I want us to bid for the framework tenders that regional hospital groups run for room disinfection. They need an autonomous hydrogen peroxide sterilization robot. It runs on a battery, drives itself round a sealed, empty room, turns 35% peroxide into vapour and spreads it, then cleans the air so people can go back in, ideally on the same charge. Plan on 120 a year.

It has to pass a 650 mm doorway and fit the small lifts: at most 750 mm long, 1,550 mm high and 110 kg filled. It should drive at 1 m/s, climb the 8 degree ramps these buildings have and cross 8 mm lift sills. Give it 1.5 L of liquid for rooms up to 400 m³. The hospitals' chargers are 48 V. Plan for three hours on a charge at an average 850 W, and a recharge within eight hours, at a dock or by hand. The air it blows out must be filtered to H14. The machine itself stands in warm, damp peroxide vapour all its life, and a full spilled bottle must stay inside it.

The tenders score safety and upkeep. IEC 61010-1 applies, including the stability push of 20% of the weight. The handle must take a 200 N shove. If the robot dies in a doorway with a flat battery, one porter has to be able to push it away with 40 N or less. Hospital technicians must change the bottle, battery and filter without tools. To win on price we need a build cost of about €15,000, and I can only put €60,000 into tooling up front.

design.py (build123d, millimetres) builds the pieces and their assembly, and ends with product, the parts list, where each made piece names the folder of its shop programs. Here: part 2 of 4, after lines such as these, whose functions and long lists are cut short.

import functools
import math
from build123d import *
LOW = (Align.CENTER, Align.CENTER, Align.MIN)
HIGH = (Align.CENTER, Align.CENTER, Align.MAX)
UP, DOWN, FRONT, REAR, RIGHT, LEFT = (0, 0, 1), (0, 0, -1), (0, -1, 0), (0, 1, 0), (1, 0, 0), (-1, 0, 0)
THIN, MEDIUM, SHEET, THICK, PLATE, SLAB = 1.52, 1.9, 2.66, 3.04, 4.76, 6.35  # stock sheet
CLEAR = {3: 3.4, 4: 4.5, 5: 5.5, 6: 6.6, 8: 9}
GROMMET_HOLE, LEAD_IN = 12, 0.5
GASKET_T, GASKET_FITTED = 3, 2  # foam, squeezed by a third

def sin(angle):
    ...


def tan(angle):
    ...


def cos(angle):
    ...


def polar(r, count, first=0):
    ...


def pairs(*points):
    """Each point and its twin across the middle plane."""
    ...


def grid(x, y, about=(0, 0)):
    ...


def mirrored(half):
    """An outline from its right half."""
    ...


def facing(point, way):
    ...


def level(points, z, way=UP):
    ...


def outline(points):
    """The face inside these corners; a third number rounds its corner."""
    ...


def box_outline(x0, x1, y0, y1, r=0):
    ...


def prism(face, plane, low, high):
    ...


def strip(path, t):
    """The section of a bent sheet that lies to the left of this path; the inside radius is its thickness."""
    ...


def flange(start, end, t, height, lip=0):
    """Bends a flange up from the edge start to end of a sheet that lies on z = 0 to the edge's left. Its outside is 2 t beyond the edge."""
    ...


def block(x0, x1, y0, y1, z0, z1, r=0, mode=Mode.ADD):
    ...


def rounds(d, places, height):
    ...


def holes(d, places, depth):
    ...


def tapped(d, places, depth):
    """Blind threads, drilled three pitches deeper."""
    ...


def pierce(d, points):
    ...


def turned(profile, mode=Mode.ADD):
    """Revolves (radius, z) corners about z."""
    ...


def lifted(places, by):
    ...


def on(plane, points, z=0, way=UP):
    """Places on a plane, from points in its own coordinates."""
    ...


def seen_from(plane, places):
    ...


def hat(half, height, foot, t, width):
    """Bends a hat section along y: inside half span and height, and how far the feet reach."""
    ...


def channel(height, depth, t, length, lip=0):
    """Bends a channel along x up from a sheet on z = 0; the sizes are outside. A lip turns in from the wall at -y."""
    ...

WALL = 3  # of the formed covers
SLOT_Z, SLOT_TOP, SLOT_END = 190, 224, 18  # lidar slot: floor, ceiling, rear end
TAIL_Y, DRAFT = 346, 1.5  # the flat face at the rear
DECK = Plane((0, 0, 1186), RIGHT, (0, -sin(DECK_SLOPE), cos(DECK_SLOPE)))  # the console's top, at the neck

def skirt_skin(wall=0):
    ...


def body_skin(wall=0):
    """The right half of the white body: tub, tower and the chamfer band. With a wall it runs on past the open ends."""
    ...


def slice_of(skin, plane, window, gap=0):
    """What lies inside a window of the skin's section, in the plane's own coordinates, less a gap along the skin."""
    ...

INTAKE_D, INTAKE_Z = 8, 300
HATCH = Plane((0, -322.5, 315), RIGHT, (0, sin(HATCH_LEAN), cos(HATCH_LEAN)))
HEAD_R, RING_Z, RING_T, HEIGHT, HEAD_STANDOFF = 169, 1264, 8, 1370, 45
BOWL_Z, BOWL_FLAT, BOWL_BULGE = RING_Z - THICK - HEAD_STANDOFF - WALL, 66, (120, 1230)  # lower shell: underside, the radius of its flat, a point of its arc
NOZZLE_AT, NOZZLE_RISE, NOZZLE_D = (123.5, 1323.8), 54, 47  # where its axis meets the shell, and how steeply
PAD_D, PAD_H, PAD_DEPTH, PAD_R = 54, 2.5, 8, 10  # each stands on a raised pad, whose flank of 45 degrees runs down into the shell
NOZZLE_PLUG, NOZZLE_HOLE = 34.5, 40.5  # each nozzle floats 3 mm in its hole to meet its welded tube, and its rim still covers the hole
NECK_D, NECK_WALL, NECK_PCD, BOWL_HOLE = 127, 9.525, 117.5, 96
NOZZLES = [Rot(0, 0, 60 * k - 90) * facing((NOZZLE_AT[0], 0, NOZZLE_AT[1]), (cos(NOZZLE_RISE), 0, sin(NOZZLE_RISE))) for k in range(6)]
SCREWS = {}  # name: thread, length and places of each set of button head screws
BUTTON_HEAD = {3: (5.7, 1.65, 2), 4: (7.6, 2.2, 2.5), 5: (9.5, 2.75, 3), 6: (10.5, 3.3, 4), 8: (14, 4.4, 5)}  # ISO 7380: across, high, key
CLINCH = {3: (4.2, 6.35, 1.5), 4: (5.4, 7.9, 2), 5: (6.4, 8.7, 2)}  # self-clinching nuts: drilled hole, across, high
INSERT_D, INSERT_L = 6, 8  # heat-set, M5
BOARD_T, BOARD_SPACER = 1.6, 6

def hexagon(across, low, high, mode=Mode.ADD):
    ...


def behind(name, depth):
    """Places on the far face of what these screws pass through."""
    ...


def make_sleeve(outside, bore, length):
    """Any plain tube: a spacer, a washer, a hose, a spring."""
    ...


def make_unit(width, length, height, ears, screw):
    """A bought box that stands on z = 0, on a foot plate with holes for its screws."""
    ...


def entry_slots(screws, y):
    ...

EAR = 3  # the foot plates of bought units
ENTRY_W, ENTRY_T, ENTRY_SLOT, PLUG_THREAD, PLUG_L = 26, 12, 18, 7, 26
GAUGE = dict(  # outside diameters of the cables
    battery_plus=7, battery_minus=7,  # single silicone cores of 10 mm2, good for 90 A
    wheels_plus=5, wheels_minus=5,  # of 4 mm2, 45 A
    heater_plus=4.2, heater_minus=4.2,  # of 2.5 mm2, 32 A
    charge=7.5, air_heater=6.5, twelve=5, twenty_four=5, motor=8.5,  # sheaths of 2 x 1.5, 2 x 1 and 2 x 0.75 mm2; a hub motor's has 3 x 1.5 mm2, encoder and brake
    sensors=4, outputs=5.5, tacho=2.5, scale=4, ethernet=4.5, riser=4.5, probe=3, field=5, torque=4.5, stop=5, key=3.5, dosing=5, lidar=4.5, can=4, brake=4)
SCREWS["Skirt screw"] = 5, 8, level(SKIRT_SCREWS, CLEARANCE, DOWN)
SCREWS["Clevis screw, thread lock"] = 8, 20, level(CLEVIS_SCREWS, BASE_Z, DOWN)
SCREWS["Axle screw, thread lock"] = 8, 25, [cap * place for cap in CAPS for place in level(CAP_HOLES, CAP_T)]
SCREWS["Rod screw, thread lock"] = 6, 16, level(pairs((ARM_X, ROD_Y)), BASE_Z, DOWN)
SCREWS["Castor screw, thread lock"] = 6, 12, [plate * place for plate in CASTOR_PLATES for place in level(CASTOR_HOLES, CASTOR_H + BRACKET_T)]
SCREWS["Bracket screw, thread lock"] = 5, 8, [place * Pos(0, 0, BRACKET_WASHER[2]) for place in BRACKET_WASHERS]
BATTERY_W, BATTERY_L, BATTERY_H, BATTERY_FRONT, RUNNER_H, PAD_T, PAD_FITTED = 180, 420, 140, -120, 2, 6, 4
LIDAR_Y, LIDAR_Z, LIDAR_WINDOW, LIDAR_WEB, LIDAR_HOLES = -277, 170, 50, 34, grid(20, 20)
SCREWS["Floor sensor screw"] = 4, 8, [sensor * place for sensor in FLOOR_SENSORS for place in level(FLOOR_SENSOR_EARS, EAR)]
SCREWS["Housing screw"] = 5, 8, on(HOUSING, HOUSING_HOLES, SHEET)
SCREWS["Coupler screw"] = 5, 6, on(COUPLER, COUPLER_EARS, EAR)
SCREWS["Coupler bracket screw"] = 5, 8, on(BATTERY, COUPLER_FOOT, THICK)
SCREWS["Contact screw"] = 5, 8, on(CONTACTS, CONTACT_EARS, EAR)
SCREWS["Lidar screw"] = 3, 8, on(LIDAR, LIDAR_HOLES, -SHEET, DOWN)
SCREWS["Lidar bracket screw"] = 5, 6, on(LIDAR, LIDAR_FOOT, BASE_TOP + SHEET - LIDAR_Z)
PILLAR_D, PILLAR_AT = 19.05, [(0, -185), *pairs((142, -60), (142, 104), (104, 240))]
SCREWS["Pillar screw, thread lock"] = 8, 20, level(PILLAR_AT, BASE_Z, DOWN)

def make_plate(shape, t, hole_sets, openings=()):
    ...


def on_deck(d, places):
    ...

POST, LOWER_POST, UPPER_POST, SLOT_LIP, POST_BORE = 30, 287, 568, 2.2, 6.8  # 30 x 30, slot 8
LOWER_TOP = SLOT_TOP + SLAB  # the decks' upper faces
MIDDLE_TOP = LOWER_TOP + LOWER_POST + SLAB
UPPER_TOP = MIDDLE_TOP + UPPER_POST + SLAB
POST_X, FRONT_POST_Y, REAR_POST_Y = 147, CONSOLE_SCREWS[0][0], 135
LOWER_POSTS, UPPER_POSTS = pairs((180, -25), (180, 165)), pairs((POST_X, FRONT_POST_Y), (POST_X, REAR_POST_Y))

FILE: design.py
POST_SIDE = [(-15, -15, 2), (-4.1, -15), (-4.1, SLOT_LIP - 15), (-8.25, SLOT_LIP - 15), (-8.25, -10), (-4.25, -6), (4.25, -6), (8.25, -10), (8.25, SLOT_LIP - 15), (4.1, SLOT_LIP - 15), (4.1, -15)]
POST_OUTLINE = [(x * cos(a) - y * sin(a), x * sin(a) + y * cos(a), *r) for a in range(0, 360, 90) for x, y, *r in POST_SIDE]
SCREWS["Pillar top screw, thread lock"] = 8, 20, level(PILLAR_AT, LOWER_TOP)
SCREWS["Lower post screw, thread lock"] = 8, 20, level(LOWER_POSTS, SLOT_TOP, DOWN)
SCREWS["Middle deck screw, thread lock"] = 8, 20, level(LOWER_POSTS, MIDDLE_TOP)
SCREWS["Upper post screw, thread lock"] = 8, 20, level(UPPER_POSTS, MIDDLE_TOP - SLAB, DOWN)
SCREWS["Top deck screw, thread lock"] = 8, 20, level(UPPER_POSTS, UPPER_TOP)


def make_post(length):
    with BuildPart() as post:
        extrude(outline(POST_OUTLINE), length)
        holes(POST_BORE, level([(0, 0)], length), length)
        holes(8, level([(0, 0)], 0, DOWN) + level([(0, 0)], length), 18)
    return post.part


def make_slot_nut():
    """z = 0 is the post's face, and y runs along its slot."""
    with BuildPart() as nut:
        add(prism(outline(mirrored([(3.9, -0.5), (3.9, -SLOT_LIP), (7.9, -SLOT_LIP), (7.9, -4.8), (5.5, -7.2)])), Plane.XZ, -10, 10))
        holes(6, [Location()], 8)
    return nut.part


# ---------------------------------------------------------------- the floor and the walls of the lidar slot
SLOT_WALL = (42, -198), (276, 13)  # the right wall's ends, just behind the lidar's 270 degrees
SLOT_LIP_W = 22


def slot_screw_points():
    start, end = (Vector(p) for p in SLOT_WALL)
    way = (end - start).normalized()
    return pairs(*[tuple(p + Vector(-way.Y, way.X) * (2 * THIN + 14))[:2] for p in (start + way * 25, end - way * 40)])


SCREWS["Slot floor screw"] = 4, 6, level(slot_screw_points(), SLOT_TOP - THIN, DOWN)


def make_slot_floor():
    (x0, y0), (x1, y1) = SLOT_WALL
    shape = slice_of(skirt_skin(WALL), Plane.XY.offset(SLOT_Z - THIN), outline(mirrored([(400, -400), (400, y1), (x1, y1), (x0, y0)])), 1)
    high = SLOT_TOP - SLOT_Z
    with BuildPart() as floor:
        extrude(shape, THIN)
        flange((x1, y1), (x0, y0), THIN, high, SLOT_LIP_W)
        flange((-x0, y0), (-x1, y1), THIN, high, SLOT_LIP_W)
        holes(LIDAR_WINDOW + 4, level([(0, LIDAR_Y)], THIN), THIN)
        holes(CLEAR[4], level(slot_screw_points(), high + THIN), THIN)
        holes(11, level(pairs(*RIBS["Front rib"][2]), THIN), THIN)  # the driver's way to the screws of the front ribs
    return floor.part


# ================================================================ electrics
# The box is welded tight, with a narrow frame round its open front. It is fitted out and wired through this, and then its front is screwed on, over a gasket.
# The lid on that front comes straight out through the hatch after four thumb screws, to the breaker and the fuses.
BOX_W, BOX_H, BOX_DEPTH, END_INSET, BOX_BORDER = 400, 176, 113, 4, 16
BOX = Plane((0, -130, LOWER_TOP + BOX_H / 2), RIGHT, FRONT)  # the outside of its back wall
BOX_FRAME, FRAME_HOLES = BOX.offset(BOX_DEPTH + PLATE), [point for x in (62, 186) for point in grid(x, (BOX_H - BOX_BORDER) / 2)]  # the frame's outside
BOX_FACE = Plane((0, BOX_FRAME.origin.Y - GASKET_FITTED - PLATE, HATCH.origin.Z), RIGHT, FRONT)  # the outside of its front, behind the middle of the hatch
BOX_FEET = grid(BOX_W / 2 + 10, 32, (0, BOX.origin.Y - 60))  # in two ears of its floor
MOUTH_W, MOUTH_H, LID_W, LID_H, LID_RIM, LID_HOLES = 338, 102, 378, 130, 16, grid(180, 38)
LID = BOX_FACE.offset(GASKET_FITTED)
RAIL_Y, RAIL_LENGTH, MODULE_H, TERMINAL_DEPTH, ENTRY_Y = -7, 364, 90, 50, 62
RAIL_HOLES = pairs((162, RAIL_Y))
MODULES = {"Precharge module": (-174, 12.5, 90), "PLC": (-131, 72, 80), "Safety relay": (-83, 22.5, 110), "Converter": (-47, 48, 105), "Stepper driver": (-9.5, 25, 90), "Breaker": (22, 36, 75), "Contactor": (59, 36, 75),
           "Fuse block": (98.5, 41, 75), "Air heater relay": (126.5, 12.5, 90), "Heater relay": (155, 22.5, 100)}  # place on the rail, width, depth; the heater relay has air on both sides
LANES = dict(sensors=-160, outputs=-148, tacho=-138, scale=-128, ethernet=-118, riser=-108, probe=-99, field=-91, twenty_four=-83, stop=-75, torque=-64, twelve=-49, key=-41, dosing=-10,
             battery_plus=13, battery_minus=31, wheels_plus=84, wheels_minus=96, air_heater=126, heater_plus=150, heater_minus=160)  # x of each cable in the back wall
BOX_ENTRY, BOX_ENTRY_HOLES = Plane(BOX.from_local_coords((0, ENTRY_Y, 0)), RIGHT, REAR), (-175, 57, 175)
DRIVER, DRIVER_SIZE, DRIVER_EARS = Plane((0, -15, SLOT_TOP), RIGHT, DOWN), (120, 96, 31), grid(48, 55)
RELEASE, RELEASE_SIZE, RELEASE_EARS = Plane((198, 72, LOWER_TOP)), (56, 90, 56), [(0, -52), (0, 52)]  # the brake release unit, with its own small battery
PANEL_W, PANEL_H = 2 * POST_X + POST, 170
PANEL = Plane((0, REAR_POST_Y + POST / 2, 880), RIGHT, FRONT)  # the computer's panel, on the rear posts
PANEL_HOLES = grid(POST_X, 65)
COMPUTER_AT, COMPUTER_SIZE, SPEAKER_AT, SPEAKER_CONE = (-55, 0), (130, 120, 45), (70, 0), 52
COMPUTER_EARS, SPEAKER_EARS = grid(50, 67), grid(26, 26)
SCREWS["Box screw"] = 5, 8, level(BOX_FEET, LOWER_TOP + SHEET)
SCREWS["Box front screw"] = 4, 10, on(BOX_FRAME, FRAME_HOLES, GASKET_FITTED + PLATE)
SCREWS["Rail screw"] = 5, 6, on(BOX, RAIL_HOLES, SHEET + 1)
SCREWS["Box entry screw"] = 4, 16, on(BOX_ENTRY, [(x, 0) for x in BOX_ENTRY_HOLES], ENTRY_T)
SCREWS["Release unit screw"] = 4, 8, on(RELEASE, RELEASE_EARS, EAR)
SCREWS["Driver screw"] = 4, 8, on(DRIVER, DRIVER_EARS, EAR)
SCREWS["Panel screw"] = 6, 12, on(PANEL, PANEL_HOLES, -PLATE, DOWN)
SCREWS["Computer screw"] = 4, 8, on(PANEL, [(COMPUTER_AT[0] + x, y) for x, y in COMPUTER_EARS] + [(SPEAKER_AT[0] + x, y) for x, y in SPEAKER_EARS], EAR)
RAIL_NUTS, ENTRY_NUTS = behind("Rail screw", SHEET + 1), behind("Box entry screw", ENTRY_T + SHEET)
FRAME_NUTS, LID_NUTS, LID_SCREWS = on(BOX_FRAME, FRAME_HOLES), on(BOX_FACE, LID_HOLES), on(LID, LID_HOLES, MEDIUM)  # the nuts' heads stop the front and the lid when their gaskets are squeezed


def side_walls(plane, x, t):
    """Places for a plate drawn in the plane's y and z, whose outer faces lie at x and -x."""
    return [plane.location * Plane.YZ.offset(at).location for at in (x - t, -x)]


def make_electrical_box():
    (x, rear), (_, front) = BOX_FEET[:2]
    with BuildPart() as box:
        channel(BOX_H, BOX_DEPTH, SHEET, BOX_W)
        add(BOX.to_local_coords(prism(box_outline(-x - 10, x + 10, front - 10, rear + 10, 5), Plane.XY, LOWER_TOP, LOWER_TOP + SHEET)))
        add([prism(slot, Plane.XY, 0, SHEET) for slot in entry_slots(BOX_ENTRY_HOLES, ENTRY_Y)], mode=Mode.SUBTRACT)
        holes(CLINCH[4][0], seen_from(BOX, ENTRY_NUTS), SHEET)
        holes(CLINCH[5][0], seen_from(BOX, RAIL_NUTS), SHEET)
        holes(CLEAR[5], seen_from(BOX, SCREWS["Box screw"][2]), SHEET)
        holes(16, seen_from(BOX, level(PILLAR_AT[:1], LOWER_TOP, DOWN)), SHEET)
    return box.part


def make_box_end():
    return make_plate(outline(mirrored([(BOX_H / 2 - SHEET, SHEET, SHEET), (BOX_H / 2 - SHEET, BOX_DEPTH)])), SHEET, [])


def box_mouth():
    return box_outline(-MOUTH_W / 2, MOUTH_W / 2, -MOUTH_H / 2, MOUTH_H / 2, 4)


def box_border(t, hole):
    x, y = BOX_W / 2, BOX_H / 2
    return make_plate(box_outline(-x, x, -y, y, 1), t, [(hole, FRAME_HOLES)], [box_outline(BOX_BORDER - x, x - BOX_BORDER, BOX_BORDER - y, y - BOX_BORDER, 4)])


def make_box_frame():
    return box_border(PLATE, CLINCH[4][0])


def make_front_gasket():
    return box_border(GASKET_T, CLINCH[4][1] + 0.5)


def make_box_front():
    rise = BOX.origin.Z - BOX_FACE.origin.Z
    return make_plate(box_outline(-BOX_W / 2, BOX_W / 2, rise - BOX_H / 2, rise + BOX_H / 2, 1), PLATE, [(CLINCH[5][0], LID_HOLES), (CLEAR[4], [(x, y + rise) for x, y in FRAME_HOLES])], [box_mouth()])


def make_lid_gasket():
    y = LID_H / 2 - 2 * MEDIUM
    return make_plate(box_outline(-LID_W / 2, LID_W / 2, -y, y, 4), GASKET_T, [(CLINCH[5][1] + 0.5, LID_HOLES)], [box_mouth()])


def make_box_lid():
    """Steel, for the hatch's magnets; its rims keep it flat on the gasket, and are its grips."""
    with BuildPart() as lid:
        channel(LID_H, LID_RIM, MEDIUM, LID_W)
        holes(CLEAR[5], level(LID_HOLES, MEDIUM), MEDIUM)
    return lid.part


def make_rail():
    with BuildPart() as rail:  # top hat rail 35 x 7.5, EN 60715
        add(prism(outline(mirrored([(13.5, 0), (13.5, 6.5), (17.5, 6.5), (17.5, 7.5), (12.5, 7.5), (12.5, 1)])), Plane.YZ, -RAIL_LENGTH / 2, RAIL_LENGTH / 2))
        holes(CLEAR[5], level([(x, 0) for x, _ in RAIL_HOLES], 1), 1)
    return rail.part


def make_module(name):
    _, width, depth = MODULES[name]
    h = MODULE_H / 2
    side = mirrored([(0, 7.5), (17.5, 7.5), (17.5, 6.5), (16.9, 6.5), (17.6, 3), (h, 3), (h, depth - 18), (22.5, depth - 14), (22.5, depth, 2)])
    with BuildPart() as module:
        add(prism(outline(side), Plane.YZ, -width / 2, width / 2))
    return module.part


def module(name):
    return on(BOX, [(MODULES[name][0], RAIL_Y)], SHEET)[0] * make_module(name)


def make_computer_panel():
    tapped_holes = [tuple(place.position)[:2] for place in seen_from(PANEL, SCREWS["Computer screw"][2])]
    return make_plate(box_outline(-PANEL_W / 2, PANEL_W / 2, -PANEL_H / 2, PANEL_H / 2, 6), PLATE, [(CLEAR[6], PANEL_HOLES), (4, tapped_holes), (SPEAKER_CONE, [SPEAKER_AT])])


def make_speaker():
    with BuildPart() as speaker:
        block(-32, 32, -32, 32, 0, EAR, 6)
        turned([(0, EAR), (28, EAR), (17, 14), (17, 24), (0, 24)])
        turned([(0, 0), (SPEAKER_CONE / 2, 0), (8, 9), (0, 7)], Mode.SUBTRACT)
        holes(CLEAR[4], level(SPEAKER_EARS, EAR), EAR)
    return speaker.part


# ================================================================ air: filter, catalyst with its bypass flap, heater, blower
AIR_W, AIR_H, AIR_L, AIR_FOOT = 230, 245, 180, 156
AIR = Plane((0, 130, LOWER_TOP + GASKET_FITTED))  # on a gasket, with spacers under its feet
AIR_FRONT = Plane(AIR.origin + (0, -AIR_L / 2, 0), RIGHT, FRONT)  # the inner faces of the end plates
AIR_REAR = Plane(AIR.origin + (0, AIR_L / 2, 0), LEFT, REAR)
AIR_FEET, AIR_INSIDE = grid(140, 70), AIR_W / 2 - SHEET
CATALYST_W, CATALYST_H, CATALYST_T, CATALYST_HOLES = 220.5, 150, 50, (40, 110)
CATALYST = Plane(AIR.origin + (AIR_INSIDE - CATALYST_W / 2, 0, 0))  # screwed to the right wall; on the left a foam strip takes up what the welded box strays
FLAP_Z, FLAP_W, FLAP_H, FLAP_HOLES, SHAFT, BEARING_D = 196, 2 * AIR_INSIDE - 5.5, 88, pairs((70, 0)), 7.94, 16
FLAP, FLAP_SEAL_T, FLAP_SEAL_H = Plane(AIR.origin + (0, 0, FLAP_Z)), 1, 92.4  # the seal's lips wipe the walls, the roof and the catalyst
SHAFT_ENDS = -AIR_W / 2 - 2, AIR_W / 2 + 35
ACTUATOR, ACTUATOR_SIZE, ACTUATOR_EARS = Plane(FLAP.origin + (AIR_W / 2, 0, 0), REAR, RIGHT), (60, 76, 45), pairs((53, 0))
# The filter, which carries its own gaskets, lies between two rails, and a frame presses it on its seat. With the frame's four thumb screws undone by five turns it is free,
# and slides out through the right side opening; a new one goes in as far as a stop, and a fifth thumb screw keeps it there. The rails' depth sets the squeeze, and a cuff lets the frame move.
FILTER_SIZE, FILTER_T, FILTER_GASKET_T, GUIDE_T, GUIDE_DEPTH, GUIDE_L, CUFF_L, STOP_L = 170, 45, 4, 9.525, 50.8, 226, 18, 45
FILTER_SEAT = Plane(AIR_REAR.origin + (0, PLATE, 140), LEFT, REAR)
FILTER, FILTER_FRAME = FILTER_SEAT.offset((GUIDE_DEPTH - FILTER_T) / 2), FILTER_SEAT.offset(GUIDE_DEPTH)
GUIDE_AT, GUIDE_HOLES, GUIDE_THREAD = (FILTER_SIZE + 1 + GUIDE_T) / 2, pairs((104, 0)), 14
FILTER_HOLES, FILTER_STOP_AT, FILTER_KEEP_AT = grid(GUIDE_HOLES[0][0], GUIDE_AT), (FILTER_SIZE / 2 + 4.5, 0), (-FILTER_SIZE / 2 - 10.5, 0)
FILTER_OPEN = FILTER_SIZE - 16
BLOWER_X, BLOWER_Z, BLOWER_OUTLET, BLOWER_INLET, BLOWER_EARS = -45, 116, 125, 69, [(-30, 80), (-30, -80), (65, -70)]
BLOWER = Plane(AIR_FRONT.origin + (BLOWER_X, -PLATE, BLOWER_Z), RIGHT, FRONT)
AIR_HEATER = Plane(AIR_FRONT.origin + (BLOWER_X, 0, BLOWER_Z), LEFT, REAR)  # it holds the air at 65 C, and the mixture is at 75; the dew point is 48 C at 9 g/min, 55 at 14
AIR_HEATER_SIZE, AIR_HEATER_T, AIR_HEATER_FOOT, AIR_HEATER_EARS = 80, 25, 4, [(0, -48), (0, 48)]
AIR_GROMMET_AT = 85, BOX.origin.Z + ENTRY_Y - AIR.origin.Z
SWITCH_BOARD, SWITCH_BOARD_SIZE, SWITCH_BOARD_HOLES = Plane((-AIR_W / 2 - BOARD_SPACER, AIR.origin.Y, 420), FRONT, LEFT), (100, 70), grid(46, 31)  # its nuts lie outside the flap's sweep
SUPPLY_AT, INPUTS_AT, OUTPUTS_AT = 14, -12.25, dict(carrier=20, ring=0, blower=-22, flap=-36)  # the board's terminals, along its front and its upper edge
SENSORS, SENSOR_EARS = level([(LANES["sensors"], 255), (-205, 255)], LOWER_TOP), [(0, -26), (0, 26)]
SENSOR_HEIGHTS = 105, 60
# A duct leads from the air holes to the filter, and the carrier pump draws from behind the filter by a hose, so that no room air is drawn through the body.
STUB_D, STUB_WALL, STUB_L, STUB_AT = 7.938, 1, 25, (-81, 68)
STUB = on(AIR, [STUB_AT], AIR_H - SHEET)[0]
DUCT = Plane((0, FILTER_FRAME.origin.Y + PLATE + CUFF_L + MEDIUM, LOWER_TOP))  # on the deck, behind its front plate
DUCT_W, DUCT_EAVE, DUCT_SLOPE, DUCT_WINDOW, DUCT_FEET = 184, 126, 16.5, 72, pairs((104, 15))
DUCT_GASKET_T, DUCT_GAP, DUCT_LAND = 12, 9.2, 10  # so thick, the foam takes up the draft of the body's rear face
DUCT_DEPTH = TAIL_Y - WALL - DUCT_GAP - DUCT.origin.Y
DUCT_FACE = Plane(DUCT.origin, RIGHT, FRONT)
DUCT_BACK = Plane((0, DUCT.origin.Y + DUCT_DEPTH, INTAKE_Z), LEFT, REAR)
SAMPLE_AT, SAMPLE_D = [(-70, 22), (-50, 35)], 6.2  # both gas sensors draw their samples from it
SCREWS["Duct screw"] = 5, 8, on(DUCT, DUCT_FEET, MEDIUM)
SCREWS["Air box screw"] = 5, 12, on(AIR, AIR_FEET, SHEET)
SCREWS["Catalyst screw"] = 5, 10, [AIR.location * facing((AIR_W / 2, 0, z), RIGHT) for z in CATALYST_HOLES]
SCREWS["Flap screw"] = 4, 8, on(FLAP, FLAP_HOLES, -SHAFT / 2 - MEDIUM, DOWN)
SCREWS["Actuator screw"] = 5, 8, on(ACTUATOR, ACTUATOR_EARS, EAR)
SCREWS["Blower screw"] = 4, 8, on(BLOWER, BLOWER_EARS, EAR)
SCREWS["Air heater screw"] = 4, 8, on(AIR_HEATER, AIR_HEATER_EARS, AIR_HEATER_FOOT)
SCREWS["Switch board screw"] = 3, 12, on(SWITCH_BOARD, SWITCH_BOARD_HOLES, BOARD_T)
SCREWS["Sensor screw"] = 4, 8, [sensor * place for sensor in SENSORS for place in level(SENSOR_EARS, EAR)]
FILTER_SCREWS, ACTUATOR_NUTS = on(FILTER_FRAME, FILTER_HOLES, PLATE), behind("Actuator screw", EAR + SHEET)
BOARD_NUTS = behind("Switch board screw", BOARD_T + BOARD_SPACER + SHEET)


def make_air_box_half(side):
    """Two Z sections, welded along the roof: as one piece its walls would hit the brake's ram."""
    with BuildPart() as box:
        hat(AIR_INSIDE, AIR_H - SHEET, AIR_FOOT, SHEET, AIR_L)
        split(bisect_by=Plane.YZ, keep=Keep.TOP if side > 0 else Keep.BOTTOM)
        holes(CLEAR[5], level(AIR_FEET, SHEET) + seen_from(AIR, SCREWS["Catalyst screw"][2]), SHEET)
        holes(16, seen_from(AIR, level(PILLAR_AT[3:5], AIR.origin.Z + SHEET)), SHEET)
        holes(BEARING_D + 0.3, [facing((AIR_W / 2, 0, FLAP_Z), RIGHT)], AIR_W)
        holes(CLINCH[5][0], seen_from(AIR, ACTUATOR_NUTS), SHEET)
        holes(CLINCH[3][0], seen_from(AIR, BOARD_NUTS), SHEET)
        holes(round(STUB_D + 0.15, 1), level([STUB_AT], AIR_H), SHEET)
    return box.part


def end_plate_outline():
    return outline(mirrored([(AIR_W / 2, 0), (AIR_W / 2, AIR_H, 2 * SHEET)]))


def make_blower_plate():
    guard = [(0, 0), *polar(15, 6), *polar(29, 12, 15)]
    round_inlet = [(d, [(BLOWER_X + x, BLOWER_Z + y) for x, y in points]) for d, points in ((10, guard), (4, BLOWER_EARS + AIR_HEATER_EARS))]
    return make_plate(end_plate_outline(), PLATE, [*round_inlet, (GROMMET_HOLE, [AIR_GROMMET_AT])])


def make_air_heater():
    half = AIR_HEATER_SIZE / 2
    with BuildPart() as heater:
        block(-half, half, -half, half, 0, AIR_HEATER_T, 3)
        block(-15, 15, -half - 15, half + 15, 0, AIR_HEATER_FOOT, 3)
        with GridLocations(12, 0, 6, 1):  # the fins between its bars are left out
            Box(9.5, AIR_HEATER_SIZE - 10, AIR_HEATER_T, align=LOW, mode=Mode.SUBTRACT)
        holes(CLEAR[4], level(AIR_HEATER_EARS, AIR_HEATER_FOOT), AIR_HEATER_FOOT)
    return heater.part


def make_carrier_stub():
    return make_sleeve(STUB_D, STUB_D - 2 * STUB_WALL, STUB_L)


def square(size, r=8):
    return box_outline(-size / 2, size / 2, -size / 2, size / 2, r)


def make_filter_plate():
    z = FILTER.origin.Z - AIR.origin.Z
    return make_plate(end_plate_outline(), PLATE, [(4, [(FILTER_STOP_AT[0], z)]), (5, [(FILTER_KEEP_AT[0], z)])], [Pos(0, z) * square(FILTER_OPEN)])


def make_filter_rail():
    """It is welded along its outer side only."""
    with BuildPart() as rail:
        Box(GUIDE_L, GUIDE_T, GUIDE_DEPTH, align=LOW)
        tapped(5, level(GUIDE_HOLES, GUIDE_DEPTH), GUIDE_THREAD)
    return rail.part


def make_filter_frame():
    x, y = GUIDE_L / 2, GUIDE_AT + 9
    return make_plate(box_outline(-x, x, -y, y, 6), PLATE, [(CLEAR[5], FILTER_HOLES)], [square(FILTER_OPEN)])


def make_cuff():
    """Its fold is left out"""
    with BuildPart() as cuff:
        extrude(square(FILTER_OPEN + 3, 9.5), CUFF_L)
        add([prism(square(FILTER_SIZE + 6), Plane.XY, z, z + 1.5) for z in (0, CUFF_L - 1.5)])
        extrude(square(FILTER_OPEN), CUFF_L, mode=Mode.SUBTRACT)
    return cuff.part


def make_filter_gasket():
    return make_plate(square(FILTER_SIZE), FILTER_GASKET_T, [], [square(FILTER_OPEN)])


def make_air_box_gasket():
    x, y = AIR_W / 2 + 13, AIR_L / 2 + PLATE + 3
    return make_plate(box_outline(-x, x, -y, y, 5), GASKET_T, [])


def make_catalyst():
    with BuildPart() as catalyst:
        Box(CATALYST_W, CATALYST_T, CATALYST_H, align=LOW)
        with BuildSketch(Plane.XZ):
            with Locations((0, CATALYST_H / 2)), GridLocations(24, 23, 8, 6):
                Rectangle(21, 20)
        extrude(amount=CATALYST_T, both=True, mode=Mode.SUBTRACT)
        holes(5, catalyst_holes(), 10)
    return catalyst.part


def catalyst_holes():
    return seen_from(CATALYST, lifted(SCREWS["Catalyst screw"][2], -SHEET))


def make_catalyst_gasket():
    return make_plate(box_outline(-CATALYST_T / 2, CATALYST_T / 2, 0, CATALYST_H, 1), PAD_T, [])


def duct_window():
    return box_outline(-FILTER_OPEN / 2, FILTER_OPEN / 2, -DUCT_WINDOW / 2, DUCT_WINDOW / 2, 4)


def make_duct():
    """Its floor, rear wall and roof."""
    (x, y), end = DUCT_FEET[0], MEDIUM * cos(DUCT_SLOPE)
    path = [(0, 0), (DUCT_DEPTH, 0), (DUCT_DEPTH, DUCT_EAVE), (end, DUCT_EAVE + (DUCT_DEPTH - end) / tan(DUCT_SLOPE))]
    with BuildPart() as duct:
        add(prism(strip(path, MEDIUM), Plane.YZ, -DUCT_W / 2, DUCT_W / 2))
        block(-x - 10, x + 10, y - 12, y + 12, 0, MEDIUM, 4)
        add(DUCT.to_local_coords(prism(duct_window(), DUCT_BACK, -MEDIUM, 0)), mode=Mode.SUBTRACT)
        holes(CLEAR[5], level(DUCT_FEET, MEDIUM), MEDIUM)
    return duct.part


def make_duct_side():
    rear, eave = DUCT_DEPTH - MEDIUM, DUCT_EAVE - MEDIUM * tan(DUCT_SLOPE / 2)
    return make_plate(outline([(0, MEDIUM), (rear, MEDIUM, MEDIUM), (rear, eave, MEDIUM), (0, eave + rear / tan(DUCT_SLOPE), 0.5)]), MEDIUM, [])


def make_duct_front():
    z = FILTER.origin.Z - DUCT.origin.Z
    return make_plate(box_outline(-DUCT_W / 2, DUCT_W / 2, 0, z + DUCT_W / 2, 2), MEDIUM, [(SAMPLE_D, SAMPLE_AT)], [Pos(0, z) * square(FILTER_OPEN)])


def make_duct_gasket():
    x, y = FILTER_OPEN / 2 + DUCT_LAND, DUCT_WINDOW / 2 + DUCT_LAND
    return make_plate(box_outline(-x, x, -y, y, 6), DUCT_GASKET_T, [], [duct_window()])


def make_flap():
    return make_plate(box_outline(-FLAP_W / 2, FLAP_W / 2, -FLAP_H / 2, FLAP_H / 2, 3), MEDIUM, [(CLEAR[4], FLAP_HOLES)])


def make_flap_seal():
    x, y = AIR_INSIDE, FLAP_SEAL_H / 2
    half = [(x, -y, SHEET), (x, -10), (x - 2, -10), (x - 2, 10), (x, 10), (x, y, SHEET)]  # notched for the bearings
    return make_plate(outline(mirrored(half)), FLAP_SEAL_T, [(BUTTON_HEAD[4][0] + 1, FLAP_HOLES)])


def make_flap_shaft():
    with BuildPart() as shaft:
        block(*SHAFT_ENDS, -SHAFT / 2, SHAFT / 2, -SHAFT / 2, SHAFT / 2)
        holes(4, level(FLAP_HOLES, SHAFT / 2), SHAFT)
    return shaft.part


def make_square_hub(profile):
    """A bought hub for an 8 mm square damper shaft."""
    with BuildPart() as hub:
        turned(profile)
        Box(8.15, 8.15, 100, mode=Mode.SUBTRACT)
    return hub.part


def make_flap_bearing():
    return make_square_hub([(0, -SHEET - 1.8), (11, -SHEET - 1.8), (11, -SHEET - 0.1), (BEARING_D / 2, -SHEET - 0.1), (BEARING_D / 2, 2), (0, 2)])


def make_actuator():
    case = make_unit(*ACTUATOR_SIZE, ACTUATOR_EARS, 5)
    with BuildPart() as actuator:
        add(case)
        turned([(0, 0), (9.05, 0), (9.05, 4.9), (14.1, 4.9), (14.1, 36.1), (0, 36.1)], Mode.SUBTRACT)
    return actuator.part


def make_actuator_hub():
    return make_square_hub([(0, 2.3), (9, 2.3), (9, 5), (14, 5), (14, 36), (0, 36)])


def make_filter():
    with BuildPart() as cassette:
        extrude(square(FILTER_SIZE, 3), FILTER_T)
        with GridLocations(7, 0, 22, 1):
            Box(3.5, FILTER_OPEN - 2, FILTER_T, align=LOW, mode=Mode.SUBTRACT)
    return cassette.part


def make_thumb_screw(length):
    with BuildPart() as screw:
        turned([(0, -length), (2.5, -length), (2.5, 0), (5, 0), (5, 7.5), (10, 7.5), (10, 11.5), (0, 11.5)])
    return screw.part


def make_blower():
    outlet = facing((-BLOWER_X, 0, BLOWER.origin.Y), REAR)
    with BuildPart() as blower:
        extrude(outline([(-42, 100, 9), (-42, -92, 9), (90, -80, 9), (45, 30, 9)]), EAR)
        turned([(0, 0), (38, 0), (38, 7), (72, 7, 5), (72, 63, 5), (0, 63)])
        rounds(FOOT_D, [outlet], BLOWER_OUTLET)
        turned([(0, 0), (BLOWER_INLET / 2, 0), (BLOWER_INLET / 2, 9.5), (69.5, 9.5, 3), (69.5, 60.5, 3), (22, 60.5), (22, 36), (0, 36)], Mode.SUBTRACT)
        holes(FOOT_D - 4, lifted([outlet], BLOWER_OUTLET), BLOWER_OUTLET - 30)
        holes(CLEAR[4], level(BLOWER_EARS, EAR), EAR)
    return blower.part


def make_impeller():
    with BuildPart() as impeller:
        turned([(0, 32), (25, 32), (25, 56), (60, 56), (60, 58), (22.05, 58), (22.05, 35.9), (0, 35.9)])
        with Locations((0, 0, 13)), PolarLocations(45, 9):
            Box(30, 1.5, 43, rotation=(0, 0, 35), align=LOW)
    return impeller.part


def make_sensor(height):
    with BuildPart() as sensor:
        block(-17, 17, -33, 33, 0, EAR, 5)
        turned([(0, 0), (16, 0), (16, 40, 2), (10, 42), (10, height, 2), (0, height)])
        holes(CLEAR[4], level(SENSOR_EARS, EAR), EAR)
    return sensor.part


def make_switch_board():
    w, h = SWITCH_BOARD_SIZE
    return make_plate(box_outline(-w / 2, w / 2, -h / 2, h / 2), BOARD_T, [(3.2, SWITCH_BOARD_HOLES)])


# ================================================================ liquid: bottle on a scale, and the dosing pump
# The bay is welded tight and has no hole below its front lip: it holds 2.1 L, and on a ramp of 8 degrees still the bottle's 1.5, and a leak sensor on its floor stops the dosing.
BAY_W, BAY_H, BAY_DEPTH, BAY_LIP = 274, 400, 124, 86
BAY = Plane((0, FRONT_POST_Y - POST / 2, MIDDLE_TOP + BAY_H / 2), RIGHT, FRONT)
BAY_EARS = pairs((POST_X, -30), (POST_X, 130))  # it stands on the deck, and its back is screwed to the front posts
BOTTLE_D, BOTTLE_H, TRAY_H, TRAY_SEAT, TRAY_FLOOR = 105, 226, 55, 8, 4  # the tray is a cup, in which the bottle can't tip
STAND_L, STAND_W, STAND_H, COUPLING_H = 92, 36, 20, 34
CELL, CELL_H, CELL_FIXED, CELL_FREE = Plane((-30, BAY.origin.Y - BAY_DEPTH / 2, MIDDLE_TOP + THIN + STAND_H)), 20.7, [(-65, 0), (-50, 0)], pairs((7.5, 0))
STAND = Plane(CELL.from_local_coords((-34, 0, 0)), RIGHT, DOWN)  # it runs on under the cell's free end
OVERLOAD_GAP, OVERLOAD_L = 0.5, 16  # a set screw there is run down on a feeler gauge, through a hole in the tray; it meets the stand at a little over 5 kg
TRAY = CELL.offset(CELL_H)
LEAK_SENSOR, LEAK_SENSOR_H = Plane((-118, -82, MIDDLE_TOP + THIN)), 12
PUMP_AT, PUMP_EARS = (75, 110), pairs((36, 0))
PUMP = BAY.offset(THIN).shift_origin(BAY.from_local_coords((*PUMP_AT, THIN)))
COMB_Z, COMB_T, PUMP_H, SCALE_X = 735, 6, 24, -104
BAY_GROMMETS = on(BAY, [(SCALE_X, -105), (PUMP_AT[0] + 12, 172)])
SCREWS["Bay screw"] = 6, 8, on(BAY, BAY_EARS, THIN)

SCREWS["Load cell screw"] = 5, 25, on(CELL, CELL_FIXED, CELL_H - 4)
SCREWS["Tray screw"] = 4, 16, on(TRAY, CELL_FREE, TRAY_FLOOR)
SCREWS["Pump screw"] = 4, 6, on(PUMP, PUMP_EARS, -THIN, DOWN)


def make_bottle_bay():
    with BuildPart() as bay:
        channel(BAY_H, BAY_DEPTH, THIN, BAY_W, BAY_LIP)
        for x, y in BAY_EARS[::2]:
            block(-x - 10, x + 10, y - 14, y + 14, 0, THIN, 4)
        holes(58, level([PUMP_AT], THIN), THIN)
        holes(CLEAR[4], seen_from(BAY, on(PUMP, PUMP_EARS)), THIN)
        holes(GROMMET_HOLE, seen_from(BAY, lifted(BAY_GROMMETS, THIN)), THIN)
        holes(CLEAR[6], level(BAY_EARS, THIN), THIN)
    return bay.part


def make_bay_side():
    y = BAY_H / 2 - THIN
    return make_plate(box_outline(-y, y, THIN, BAY_DEPTH - THIN, THIN), THIN, [])


def make_cell_stand():
    """Its legs are welded to the bay's floor."""
    with BuildPart() as stand:
        channel(STAND_W, STAND_H, THICK, STAND_L)
        holes(5, seen_from(STAND, on(CELL, CELL_FIXED)), THICK)
    return stand.part


def make_leak_sensor():
    with BuildPart() as sensor:
        block(-9, 9, -13, 13, 0, LEAK_SENSOR_H, 4)
    return sensor.part


def make_load_cell():
    with BuildPart() as cell:
        add(prism(outline([(-70, 0), (-44, 0), (-44, 4), (13, 4), (13, CELL_H), (-13, CELL_H), (-13, CELL_H - 4), (-70, CELL_H - 4)]), Plane.XZ, -6.35, 6.35))
        holes(10, [facing((x, -7, CELL_H / 2), FRONT) for x in (-33, -25)], 14)
        holes(CLEAR[5], level(CELL_FIXED, CELL_H), CELL_H)
        holes(4, level([*CELL_FREE, (0, 0)], CELL_H), CELL_H)
    return cell.part


TRAY_PROFILE = [(0, 0), (57, 0), (57, TRAY_H), (BOTTLE_D / 2 + 2.5, TRAY_H), (BOTTLE_D / 2 + 1, TRAY_H - 2), (BOTTLE_D / 2 + 1, TRAY_SEAT), (38, TRAY_SEAT), (38, TRAY_FLOOR), (0, TRAY_FLOOR)]


def make_bottle_tray():
    with BuildPart() as tray:
        turned(TRAY_PROFILE)
        holes(CLEAR[4], level([*CELL_FREE, (0, 0)], TRAY_FLOOR), TRAY_FLOOR)
    return tray.part


def make_bottle():
    r, neck = BOTTLE_D / 2, BOTTLE_H - 20
    with BuildPart() as bottle:
        turned([(0, 0), (r, 0, 6), (r, 185, 25), (19, neck - 4, 4), (19, BOTTLE_H - 2), (15.5, BOTTLE_H - 2), (15.5, neck - 3.6, 5), (r - 1.2, 184.3, 24), (r - 1.2, 1.2, 5), (0, 1.2)])
    return bottle.part


def make_bottle_cap():
    with BuildPart() as cap:
        turned([(1, 4), (2, 4), (2, BOTTLE_H - 2), (19, BOTTLE_H - 2), (19, BOTTLE_H - 16), (21.5, BOTTLE_H - 16), (21.5, BOTTLE_H, 1), (4, BOTTLE_H), (4, BOTTLE_H + 14), (1, BOTTLE_H + 14)])
        holes(2, level([(14, 0)], BOTTLE_H), 2)  # vent
    return cap.part


def make_coupling():
    """It stays on the hose when the bottle is changed. Its latch and the valves that shut both halves are left out"""
    with BuildPart() as coupling:
        turned([(4, 0), (9, 0), (9, 18, 2), (5, 24), (2, 24), (2, COUPLING_H), (1, COUPLING_H), (1, 14), (4, 14)])
    return coupling.part


def make_dosing_pump():
    """The tube that its rollers squeeze, from nipple to nipple, is left out"""
    with BuildPart() as pump:
        block(-21, 21, -21, 21, -48, 0, 5)
        block(-43, 43, -31, 31, 0, 6, 10)
        turned([(0, 6), (28, 6), (28, PUMP_H), (23, PUMP_H), (23, 8), (2.5, 8), (2.5, 22), (0, 22)])
        rounds(4, [facing((x, 22, 15), REAR) for x in (-12, 12)], 12)
        holes(4, level(PUMP_EARS, 6), 6)
    return pump.part


def make_cable_comb():
    """It sticks to the back of the bay, and grips the cables that rise there."""
    lanes, y = {name: x for name, x in MIDDLE_LANES.items() if SCALE_X < x < 0}, RISER_LANE
    with BuildPart() as comb:
        with BuildSketch():
            add(box_outline(min(lanes.values()) - 8, max(lanes.values()) + 8, BAY.origin.Y, y + 7, 2))
            for name, x in lanes.items():
                pierce(round(0.9 * GAUGE[name], 1) + 0.05, [(x, y)])
            with Locations(*[(x, y + 4) for x in lanes.values()]):
                Rectangle(1.5, 8, mode=Mode.SUBTRACT)
        extrude(amount=COMB_T)
    return comb.part


def make_pump_rotor():
    with BuildPart() as rotor:
        rounds(14, [Pos(0, 0, 8.1)], 13)
        rounds(12, level(polar(15.5, 3, 90), 9), 11)
        extrude(Pos(0, 0, 20) * outline([(x, y, 5) for x, y in polar(26, 3, 90)]), 2)
        holes(5.05, [Pos(0, 0, 22)], 22)
    return rotor.part


# ================================================================ vapour: a hot aluminium block under a dome that unscrews for cleaning, and the riser to the head
HOT_W, HOT_T, HOT_SPACER, SHELL_D, SHELL_WALL, SHELL_H = 101.6, 31.75, 25, 88.9, 1.6, 72
CHANNELS, CHANNEL_W, CHANNEL_PITCH, CHANNEL_DEPTH = 5, 6.35, 12.7, 8  # crossing channels spread the drops over 77 cm2
DOME_RING_D, DOME_RING_CORD, DOME_GROOVE_W, DOME_GROOVE_DEPTH = 90, 2, 2.381, 1.6
OUTLET_R, OUTLET_ANGLE = 102, 30
HOT = Plane((OUTLET_R * cos(OUTLET_ANGLE), OUTLET_R * sin(OUTLET_ANGLE), MIDDLE_TOP + HOT_SPACER))
HOT_FEET, HEATER_Y, HEATER_Z, HEATER_D, HEATER_L, HEATER_SET = grid(42, 42), (-25, 25), 12, 10, 80, 38
HEATERS = [HOT.location * facing((HOT_W / 2, y, HEATER_Z), RIGHT) for y in HEATER_Y]
SET_SCREWS = on(HOT, [(HEATER_SET, y) for y in HEATER_Y], HEATER_Z - HEATER_D / 2 - 6, DOWN)
CUT_OUT, PROBE = (HOT.location * facing((x, -HOT_W / 2, HEATER_Z), FRONT) for x in (0, -31))
HOT_LID = HOT.offset(HOT_T + PLATE + SHELL_H)
HOT_TUBES = {"outlet": ((0, 0), 19.05, 1.2, 0, 42), "needle": ((2 * CHANNEL_PITCH, -CHANNEL_PITCH), 4, 0.8, -68, 104), "carrier": ((-20, 20), 7.938, 1, -60, 92)}  # place in the lid, diameter, wall, lower end, length
RISER_D, RISER_WALL, RISER_LENGTH, COLLAR_D, COLLAR_H, COLLAR_SOCKET, COLLAR_BORE = 50.8, 1.2, 476, 76.2, 18, 6, 48.1
HEAD_BREAK, DECK_BREAK = 4, 6  # insulating spacers keep the riser and the hub off the aluminium head plate and top deck
HEAD_PLATE_Z = RING_Z - THICK
COLLAR_Z, FLANGE_Z = HEAD_PLATE_Z - HEAD_BREAK, UPPER_TOP - 2 * SLAB - DECK_BREAK
RISER_Z = COLLAR_Z - COLLAR_H + COLLAR_SOCKET - RISER_LENGTH
# The narrower foot brings the dry air, and stands up into the riser as a weir: what condenses runs down the wall into this gutter, and back through the elbow to the hot block.
FOOT_D, FOOT_LENGTH, WEIR_H = 38.1, 300, 10
FOOT_Z = RISER_Z + WEIR_H - FOOT_LENGTH
ELBOW_Z, ELBOW_R, ELBOW_HOLE = 782, 38, 19.08
ELBOW_PATH = [(22, 0), (OUTLET_R, 0), (OUTLET_R, -78)]  # it barely stands into the riser, and so stays hot
ELBOW = Rot(0, 0, OUTLET_ANGLE) * Pos(0, 0, ELBOW_Z)
FLANGE_D, FLANGE_HOLES, HUB_HOLES = 114, polar(49, 3, 90), polar(32.5, 3)
PROBE_ANGLE, TRACE_D, TRACE_BORE, TRACE_T = 150, 112, 72, 1.5  # the flange is a cooling fin, so a heating mat sticks under it; the probe sits in the mat's gap, the coldest place
RISER_PROBE = level(polar(44, 1, PROBE_ANGLE), FLANGE_Z, DOWN)[0]
HOSES = {"Riser hose": (Pos(0, 0, FOOT_Z - 30), FOOT_D + 7, FOOT_D - 0.4, 54), "Vapour hose": (HOT_LID.location * Pos(0, 0, 20), 25, 18.7, 48)}  # place, outside, bore, length
LAGGING_T, FOAM_GRIP = 9, 0.975  # foam sleeves keep the vapour warm up to the head; their bores are so much of the tube
LAGGING = {"Foot insulation": (FOOT_D, MIDDLE_TOP + 4, RISER_Z - 6), "Riser insulation": (RISER_D, ELBOW_Z + 13, FLANGE_Z - 3), "Neck insulation": (RISER_D, FLANGE_Z + SLAB + 3, COLLAR_Z - COLLAR_H - 3)}  # tube, from, to
CARRIER_IN, CARRIER_OUT, CARRIER_H = 14, 38, 85  # its two nipples
CARRIER, CARRIER_SIZE, CARRIER_EARS = Plane((-95, 30, MIDDLE_TOP)), (110, 60, 50), grid(45, 37)
SCREWS["Evaporator screw"] = 5, 40, on(HOT, HOT_FEET, -HOT_SPACER - SLAB, DOWN)
SCREWS["Dome screw"] = 5, 12, on(HOT, HOT_FEET, HOT_T + PLATE)
SCREWS["Flange screw"] = 5, 25, level(FLANGE_HOLES, UPPER_TOP + DECK_BREAK)
SCREWS["Carrier pump screw"] = 5, 10, on(CARRIER, CARRIER_EARS, EAR)
# A guard keeps hands in the right side opening off the hot block. It hangs on the right rear post, and is drawn in the coordinates of the computer's panel: its plan, its lower and upper edge, its screws.
GUARD_PATH, GUARD_SPAN, GUARD_HOLES = [(184, 160), (184, 0), (10, 0)], (-344, -124), [(POST_X, -310), (POST_X, -155)]
SCREWS["Guard screw"] = 6, 8, on(PANEL, GUARD_HOLES, -MEDIUM, DOWN)


def hose_clips(name):
    place, _, _, length = HOSES[name]
    return [place * Pos(0, 0, z) for z in (9, length - 9)]


def lagging(name):
    d, low, high = LAGGING[name]
    return Pos(0, 0, low) * make_sleeve(d + 2 * LAGGING_T, FOAM_GRIP * d, round(high - low))


def make_hot_block():
    half, ring = (CHANNELS - 1) * CHANNEL_PITCH / 2 + CHANNEL_W / 2, (DOME_RING_D + DOME_RING_CORD) / 2
    with BuildPart() as hot:
        Box(HOT_W, HOT_W, HOT_T, align=LOW)
        with BuildSketch(Plane.XY.offset(HOT_T)):
            RectangleRounded(2 * half, 2 * half, CHANNEL_W / 2)
            with GridLocations(CHANNEL_PITCH, CHANNEL_PITCH, CHANNELS - 1, CHANNELS - 1):
                Rectangle(CHANNEL_PITCH - CHANNEL_W, CHANNEL_PITCH - CHANNEL_W, mode=Mode.SUBTRACT)
        extrude(amount=-CHANNEL_DEPTH, mode=Mode.SUBTRACT)
        with BuildSketch(Plane.XY.offset(HOT_T)):
            Circle(ring + DOME_GROOVE_W / 2)
            Circle(ring - DOME_GROOVE_W / 2, mode=Mode.SUBTRACT)
        extrude(amount=-DOME_GROOVE_DEPTH, mode=Mode.SUBTRACT)
        holes(HEATER_D, seen_from(HOT, HEATERS), HEATER_L + 2)
        tapped(5, level(HOT_FEET, 0, DOWN), 12)
        tapped(5, level(HOT_FEET, HOT_T), 10)
        holes(4, level([(HEATER_SET, y) for y in HEATER_Y], 0, DOWN), HEATER_Z)
        tapped(4, seen_from(HOT, [CUT_OUT]), 8)
        tapped(6, seen_from(HOT, [PROBE]), 12)
    return hot.part


def make_hot_flange():
    return make_plate(box_outline(-HOT_W / 2, HOT_W / 2, -HOT_W / 2, HOT_W / 2, 6), PLATE, [(SHELL_D - 2 * SHELL_WALL, [(0, 0)]), (CLEAR[5], HOT_FEET)])


def make_needle_fitting():
    with BuildPart() as fitting:
        hexagon(12, 0, 5)
        rounds(9, [Location()], 9)
        hexagon(10, 8, 16)
        rounds(8, [Pos(0, 0, -6)], 6)
        holes(HOT_TUBES["needle"][1], [Pos(0, 0, 16)], 22)
    return fitting.part


def make_hot_shell():
    return make_sleeve(SHELL_D, SHELL_D - 2 * SHELL_WALL, SHELL_H)


def make_hot_lid():
    with BuildPart() as lid:
        with BuildSketch():
            Circle(SHELL_D / 2)
            for name, (at, d, *_) in HOT_TUBES.items():
                pierce(8 if name == "needle" else round(d + 0.15, 1), [at])  # the needle's fitting screws in
        extrude(amount=PLATE)
    return lid.part


def make_hot_tube(name):
    _, d, wall, _, length = HOT_TUBES[name]
    return make_sleeve(d, d - 2 * wall, length)


def hot_tube(name):
    at, _, _, low, _ = HOT_TUBES[name]
    return HOT_LID.location * Pos(*at, low) * make_hot_tube(name)


def make_heater():
    with BuildPart() as heater:
        turned([(0, -HEATER_L), (HEATER_D / 2 - 0.02, -HEATER_L), (HEATER_D / 2 - 0.02, 0), (4, 0), (4, 4), (0, 4)])
    return heater.part


def make_set_screw(length):
    with BuildPart() as screw:
        turned([(0, -length), (1.55, -length), (2, 0.5 - length), (2, 0), (0, 0)])
        hexagon(2, -2.3, 0, Mode.SUBTRACT)
    return screw.part


def make_studded(d, stud, across, height):
    """A bought sensor or switch with a hexagon and a stud."""
    with BuildPart() as part:
        hexagon(across, 0, 4)
        rounds(across - 1, [Location()], height)
        rounds(d, [Pos(0, 0, -stud)], stud)
    return part.part


def bent_tube(d, wall, corners, radius):
    """A tube in the xz plane with one bend."""
    with BuildPart() as tube:
        with BuildLine(Plane.XZ) as path:
            FilletPolyline(*corners, radius=radius)
        with BuildSketch(Plane(path.line @ 0, z_dir=path.line % 0)):
            Circle(d / 2)
            pierce(d - 2 * wall, [(0, 0)])
        sweep()
    return tube.part


def make_elbow():
    return bent_tube(*HOT_TUBES["outlet"][1:3], ELBOW_PATH, ELBOW_R)


def elbow_hole():
    return Pos(0, 0, -RISER_Z) * ELBOW * facing((RISER_D / 2, 0, 0), RIGHT)


def make_riser():
    tube = make_sleeve(RISER_D, RISER_D - 2 * RISER_WALL, RISER_LENGTH)
    with BuildPart() as riser:
        add(tube)
        holes(ELBOW_HOLE, [elbow_hole()], 8)
    return riser.part


def make_riser_foot():
    return make_sleeve(FOOT_D, FOOT_D - 2 * RISER_WALL, FOOT_LENGTH)


def make_gutter():
    return make_sleeve(RISER_D, FOOT_D + 0.2, THICK)


def make_riser_flange():
    with BuildPart() as flange_:
        with BuildSketch():
            Circle(FLANGE_D / 2)
            pierce(RISER_D + 0.2, [(0, 0)])
            pierce(5, FLANGE_HOLES)
            pierce(*on_deck(6, [RISER_PROBE]))
        extrude(amount=SLAB)
    return flange_.part


def make_trace_heater():
    gap = Rot(0, 0, PROBE_ANGLE) * box_outline(0, TRACE_D, -RISER_D / 2 - 1, RISER_D / 2 + 1)
    with BuildPart() as mat:
        with BuildSketch():
            Circle(TRACE_D / 2)
            pierce(TRACE_BORE, [(0, 0)])
            pierce(7, FLANGE_HOLES)
            add(gap, mode=Mode.SUBTRACT)
        extrude(amount=TRACE_T)
    return mat.part


COLLAR_PROFILE = [(RISER_D / 2 + 0.1, -COLLAR_H), (COLLAR_D / 2, -COLLAR_H), (COLLAR_D / 2, 0), (COLLAR_BORE / 2 + 0.5, 0), (COLLAR_BORE / 2, -1.5),
                  (COLLAR_BORE / 2, COLLAR_SOCKET - COLLAR_H), (RISER_D / 2 + 0.1, COLLAR_SOCKET - COLLAR_H)]


def make_collar():
    with BuildPart() as collar:
        turned(COLLAR_PROFILE)
        tapped(4, level(HUB_HOLES, 0), 10)
    return collar.part


def make_evaporator_guard():
    low, high = GUARD_SPAN
    with BuildPart() as guard:
        add(prism(strip(GUARD_PATH, MEDIUM), Plane.XZ, -high, -low))
        holes(CLEAR[6], level(GUARD_HOLES, 0), MEDIUM)
    return guard.part


def make_carrier_pump():
    foot = make_unit(*CARRIER_SIZE, CARRIER_EARS, 5)
    with BuildPart() as pump:
        add(foot)
        block(0, 52, -26, 26, CARRIER_SIZE[2], CARRIER_H, 8)
        rounds(8, level([(CARRIER_IN, 0), (CARRIER_OUT, 0)], CARRIER_H), 12)
    return pump.part


# ================================================================ the head: the riser carries a plate and six tubes; the nozzles lock the crown
HEAD = Plane((0, 0, RING_Z))  # the top of the head's plate
HUB = HEAD.offset(HEAD_BREAK)
HEAD_PLATE_R, RING_BORE, RING_BOARD, HEAD_CABLE_X = 157, 147, (123, 145), 45.5
NECK_HOLES, RING_BOARD_HOLES = polar(NECK_PCD / 2, 3, 90), polar(128, 6, 30)
NECK_LENGTH = BOWL_Z - DECK.origin.Z - 1.2  # on its axis
BRANCH_D, BRANCH_WALL, BRANCH_R, BRANCH_Z, BRANCH_START, BRANCH_SHORT, BRANCH_THREAD = 12.7, 1.6, 25, 16, 23, 8, 26  # it ends so far short of the shell
BRANCH_PITCH, BRANCH_CORE = 1.27, 11.5  # 1/2-20 UNF
BRANCHES = [HUB.location * Rot(0, 0, 60 * k - 90) for k in range(len(NOZZLES))]
BRANCH_CORNER = NOZZLE_AT[0] - (NOZZLE_AT[1] - HUB.origin.Z - BRANCH_Z) / tan(NOZZLE_RISE), BRANCH_Z
BRANCH_END = NOZZLE_AT[0] - BRANCH_SHORT * cos(NOZZLE_RISE), NOZZLE_AT[1] - HUB.origin.Z - BRANCH_SHORT * sin(NOZZLE_RISE)
BRANCH_PATH = [(BRANCH_START, BRANCH_Z), BRANCH_CORNER, BRANCH_END]
HUB_FLANGE, HUB_R, HUB_H, HUB_ROOF, HUB_BORE, HUB_SPIGOT, HUB_SPIGOT_R = 5, 27, 30, 4, 20, 21, COLLAR_BORE / 2 - 0.05
O_RING_D, O_RING_CORD, HUB_GROOVE, HUB_SOCKET = 45, 2, (-18, -15.3), 12.8
NOZZLE_SEAT, NOZZLE_H, NOZZLE_BACK, NOZZLE_BORE, NOZZLE_THREAD = PAD_H + 0.1, 10, 33, 9, 26
NOZZLE_PINS, NOZZLE_PIN_D, NOZZLE_PIN_DEPTH = pairs((7.3, 0)), 2.5, 5  # in its mouth, for a pin spanner
ANTENNA_H = 12  # it sticks under the crown, below the dome
SCREWS["Head plate screw"] = 4, 8, on(HEAD, NECK_HOLES)
SCREWS["Hub screw"] = 4, 25, on(HUB, HUB_HOLES, HUB_FLANGE)
SCREWS["Ring board screw"] = 3, 8, on(HEAD, RING_BOARD_HOLES, 3 + BOARD_T)


def make_neck():
    tube = make_sleeve(NECK_D, NECK_D - 2 * NECK_WALL, 2 * NECK_LENGTH)
    with BuildPart() as neck:
        add(Pos(0, 0, -2 * NECK_LENGTH) * tube)
        split(bisect_by=Plane((0, 0, -NECK_LENGTH), z_dir=DECK.z_dir))
        tapped(4, level(NECK_HOLES, 0), 7)
    return neck.part


def make_head_plate():
    with BuildPart() as plate:
        with BuildSketch():
            Circle(HEAD_PLATE_R)
            pierce(COLLAR_BORE + 5, [(0, 0)])
            pierce(CLEAR[4], NECK_HOLES + HUB_HOLES)
            pierce(GROMMET_HOLE, pairs((HEAD_CABLE_X, 0)))
            pierce(44, polar(92, 6))
            pierce(3, RING_BOARD_HOLES)
        extrude(amount=THICK)
    return plate.part


def make_light_ring():
    return make_sleeve(2 * HEAD_R - 3, 2 * RING_BORE, RING_T)


def make_ring_board():
    with BuildPart() as board:
        with BuildSketch():
            Circle(RING_BOARD[1])
            pierce(2 * RING_BOARD[0], [(0, 0)])
            pierce(3.2, RING_BOARD_HOLES)
        extrude(amount=BOARD_T)
    return board.part


def hub_holes():
    return [Rot(0, 0, 60 * k - 90) * facing((HUB_R, 0, BRANCH_Z), RIGHT) for k in range(len(NOZZLES))]


def make_hub():
    r, (low, high) = HUB_SPIGOT_R, HUB_GROOVE
    with BuildPart() as hub:
        turned([(HUB_BORE, -HUB_SPIGOT), (r - 0.5, -HUB_SPIGOT), (r, 0.5 - HUB_SPIGOT), (r, low), (O_RING_D / 2, low), (O_RING_D / 2, high), (r, high), (r, 0), (COLLAR_D / 2, 0),
                (COLLAR_D / 2, HUB_FLANGE), (HUB_R, HUB_FLANGE), (HUB_R, HUB_H), (0, HUB_H), (0, HUB_H - HUB_ROOF), (HUB_BORE, HUB_H - HUB_ROOF)])
        holes(HUB_SOCKET, hub_holes(), HUB_R - BRANCH_START)  # each tube stops on the drill's cone, and is welded in a jig that aims it
        with Locations(*lifted(hub_holes(), BRANCH_START - HUB_R)):
            Cone(0, HUB_SOCKET / 2, HUB_SOCKET / 2 / tan(59), align=HIGH, mode=Mode.SUBTRACT)
        holes(BRANCH_D - 2 * BRANCH_WALL, hub_holes(), 10)
        holes(CLEAR[4], level(HUB_HOLES, HUB_FLANGE), HUB_FLANGE)
    return hub.part


def make_o_ring(bore, cord):
    with BuildPart() as ring:
        Torus((bore + cord) / 2, cord / 2)
    return ring.part


def make_branch():
    return bent_tube(BRANCH_D, BRANCH_WALL, BRANCH_PATH, BRANCH_R)


NOZZLE_FACE = [(NOZZLE_D / 2, NOZZLE_SEAT + 3), (NOZZLE_D / 2 - 3, NOZZLE_H, 5), (13, NOZZLE_H)]  # from the rim to the mouth
NOZZLE_MOUTH = [(13, NOZZLE_H), (10, 5), (NOZZLE_BORE / 2, 5)]
NOZZLE_SHANK = [(10, -NOZZLE_BACK), (10, -10), (NOZZLE_PLUG / 2 - 1, -10), (NOZZLE_PLUG / 2, -9), (NOZZLE_PLUG / 2, NOZZLE_SEAT), (NOZZLE_D / 2, NOZZLE_SEAT)]


def make_nozzle():
    with BuildPart() as nozzle:
        turned([(NOZZLE_BORE / 2, -NOZZLE_BACK), *NOZZLE_SHANK, *NOZZLE_FACE, *NOZZLE_MOUTH[1:]])
        holes(BRANCH_D, level([(0, 0)], -NOZZLE_BACK, DOWN), NOZZLE_THREAD)
        holes(BRANCH_CORE, level([(0, 0)], -NOZZLE_BACK, DOWN), NOZZLE_THREAD + 3)
        holes(NOZZLE_PIN_D, level(NOZZLE_PINS, NOZZLE_MOUTH[1][1]), NOZZLE_PIN_DEPTH)
    return nozzle.part


def make_antenna():
    with BuildPart() as antenna:
        turned([(0, 0), (23, 0), (22, -ANTENNA_H, 4), (0, -ANTENNA_H)])
    return antenna.part


# ================================================================ what holds the covers
RIB_T = 10  # the ribs are bonded in a jig that holds the two halves together
# The rear and side ribs are screwed down through the side openings, the top ribs through the open top; the front ribs from below, into nuts that are bonded in their pockets, before the skirt goes on.
RIBS = {"Rear rib": (LOWER_TOP, (130, 240, 292, 400), [(196, 304), (218, 303)]),  # the deck that it lies on, its window, its screws
        "Front rib": (LOWER_TOP, (122, 174, -400, -284), [(135, -296), (160, -294)]),
        "Side rib": (MIDDLE_TOP, (189, 300, -75, 88), [(197, 50), (197, 78)]),  # its tail backs the side cover
        "Top rib": (UPPER_TOP, (80, 128, 143, 300), [(94, 153), (114, 153)])}
for rib_name, (rib_z, _, rib_holes) in RIBS.items():
    SCREWS[rib_name + " screw"] = 5, 16, level(pairs(*rib_holes), SLOT_TOP, DOWN) if rib_name == "Front rib" else level(pairs(*rib_holes), rib_z + RIB_T)
RIB_NUT_Z = 4.5
RIB_NUTS = level(pairs(*RIBS["Front rib"][2]), LOWER_TOP + RIB_NUT_Z)
# Along the rear seam each half has an upright rib. The two are screwed together from the right side opening, and under a push their land bears on the computer's panel.
SEAM_LAND = PANEL.origin.Y + PLATE + 0.7
SEAM_RIB = [(400, 496), (400, 1088), (160, 1088), (160, 925, 10), (SEAM_LAND, 915, 10), (SEAM_LAND, 845, 10), (160, 835, 10), (160, 660, 150), (200, 575, 100), (268, 530, 40), (276, 496)]  # (y, z)
SEAM_HOLES = [(170, 935), (170, 820), (170, 705), (226, 582), (286, 520)]
SEAM_RIBS = [Plane.YZ.offset(x) for x in (0, -RIB_T)]
SCREWS["Seam screw"] = 5, 20, on(SEAM_RIBS[0], SEAM_HOLES, RIB_T)


@functools.cache
def seam_rib_outline():
    return slice_of(body_skin(WALL), Plane.YZ.offset(RIB_T), outline(SEAM_RIB), 0.1)


def make_seam_rib(side):
    return make_plate(seam_rib_outline(), RIB_T, [(CLEAR[5] if side > 0 else INSERT_D, SEAM_HOLES)])
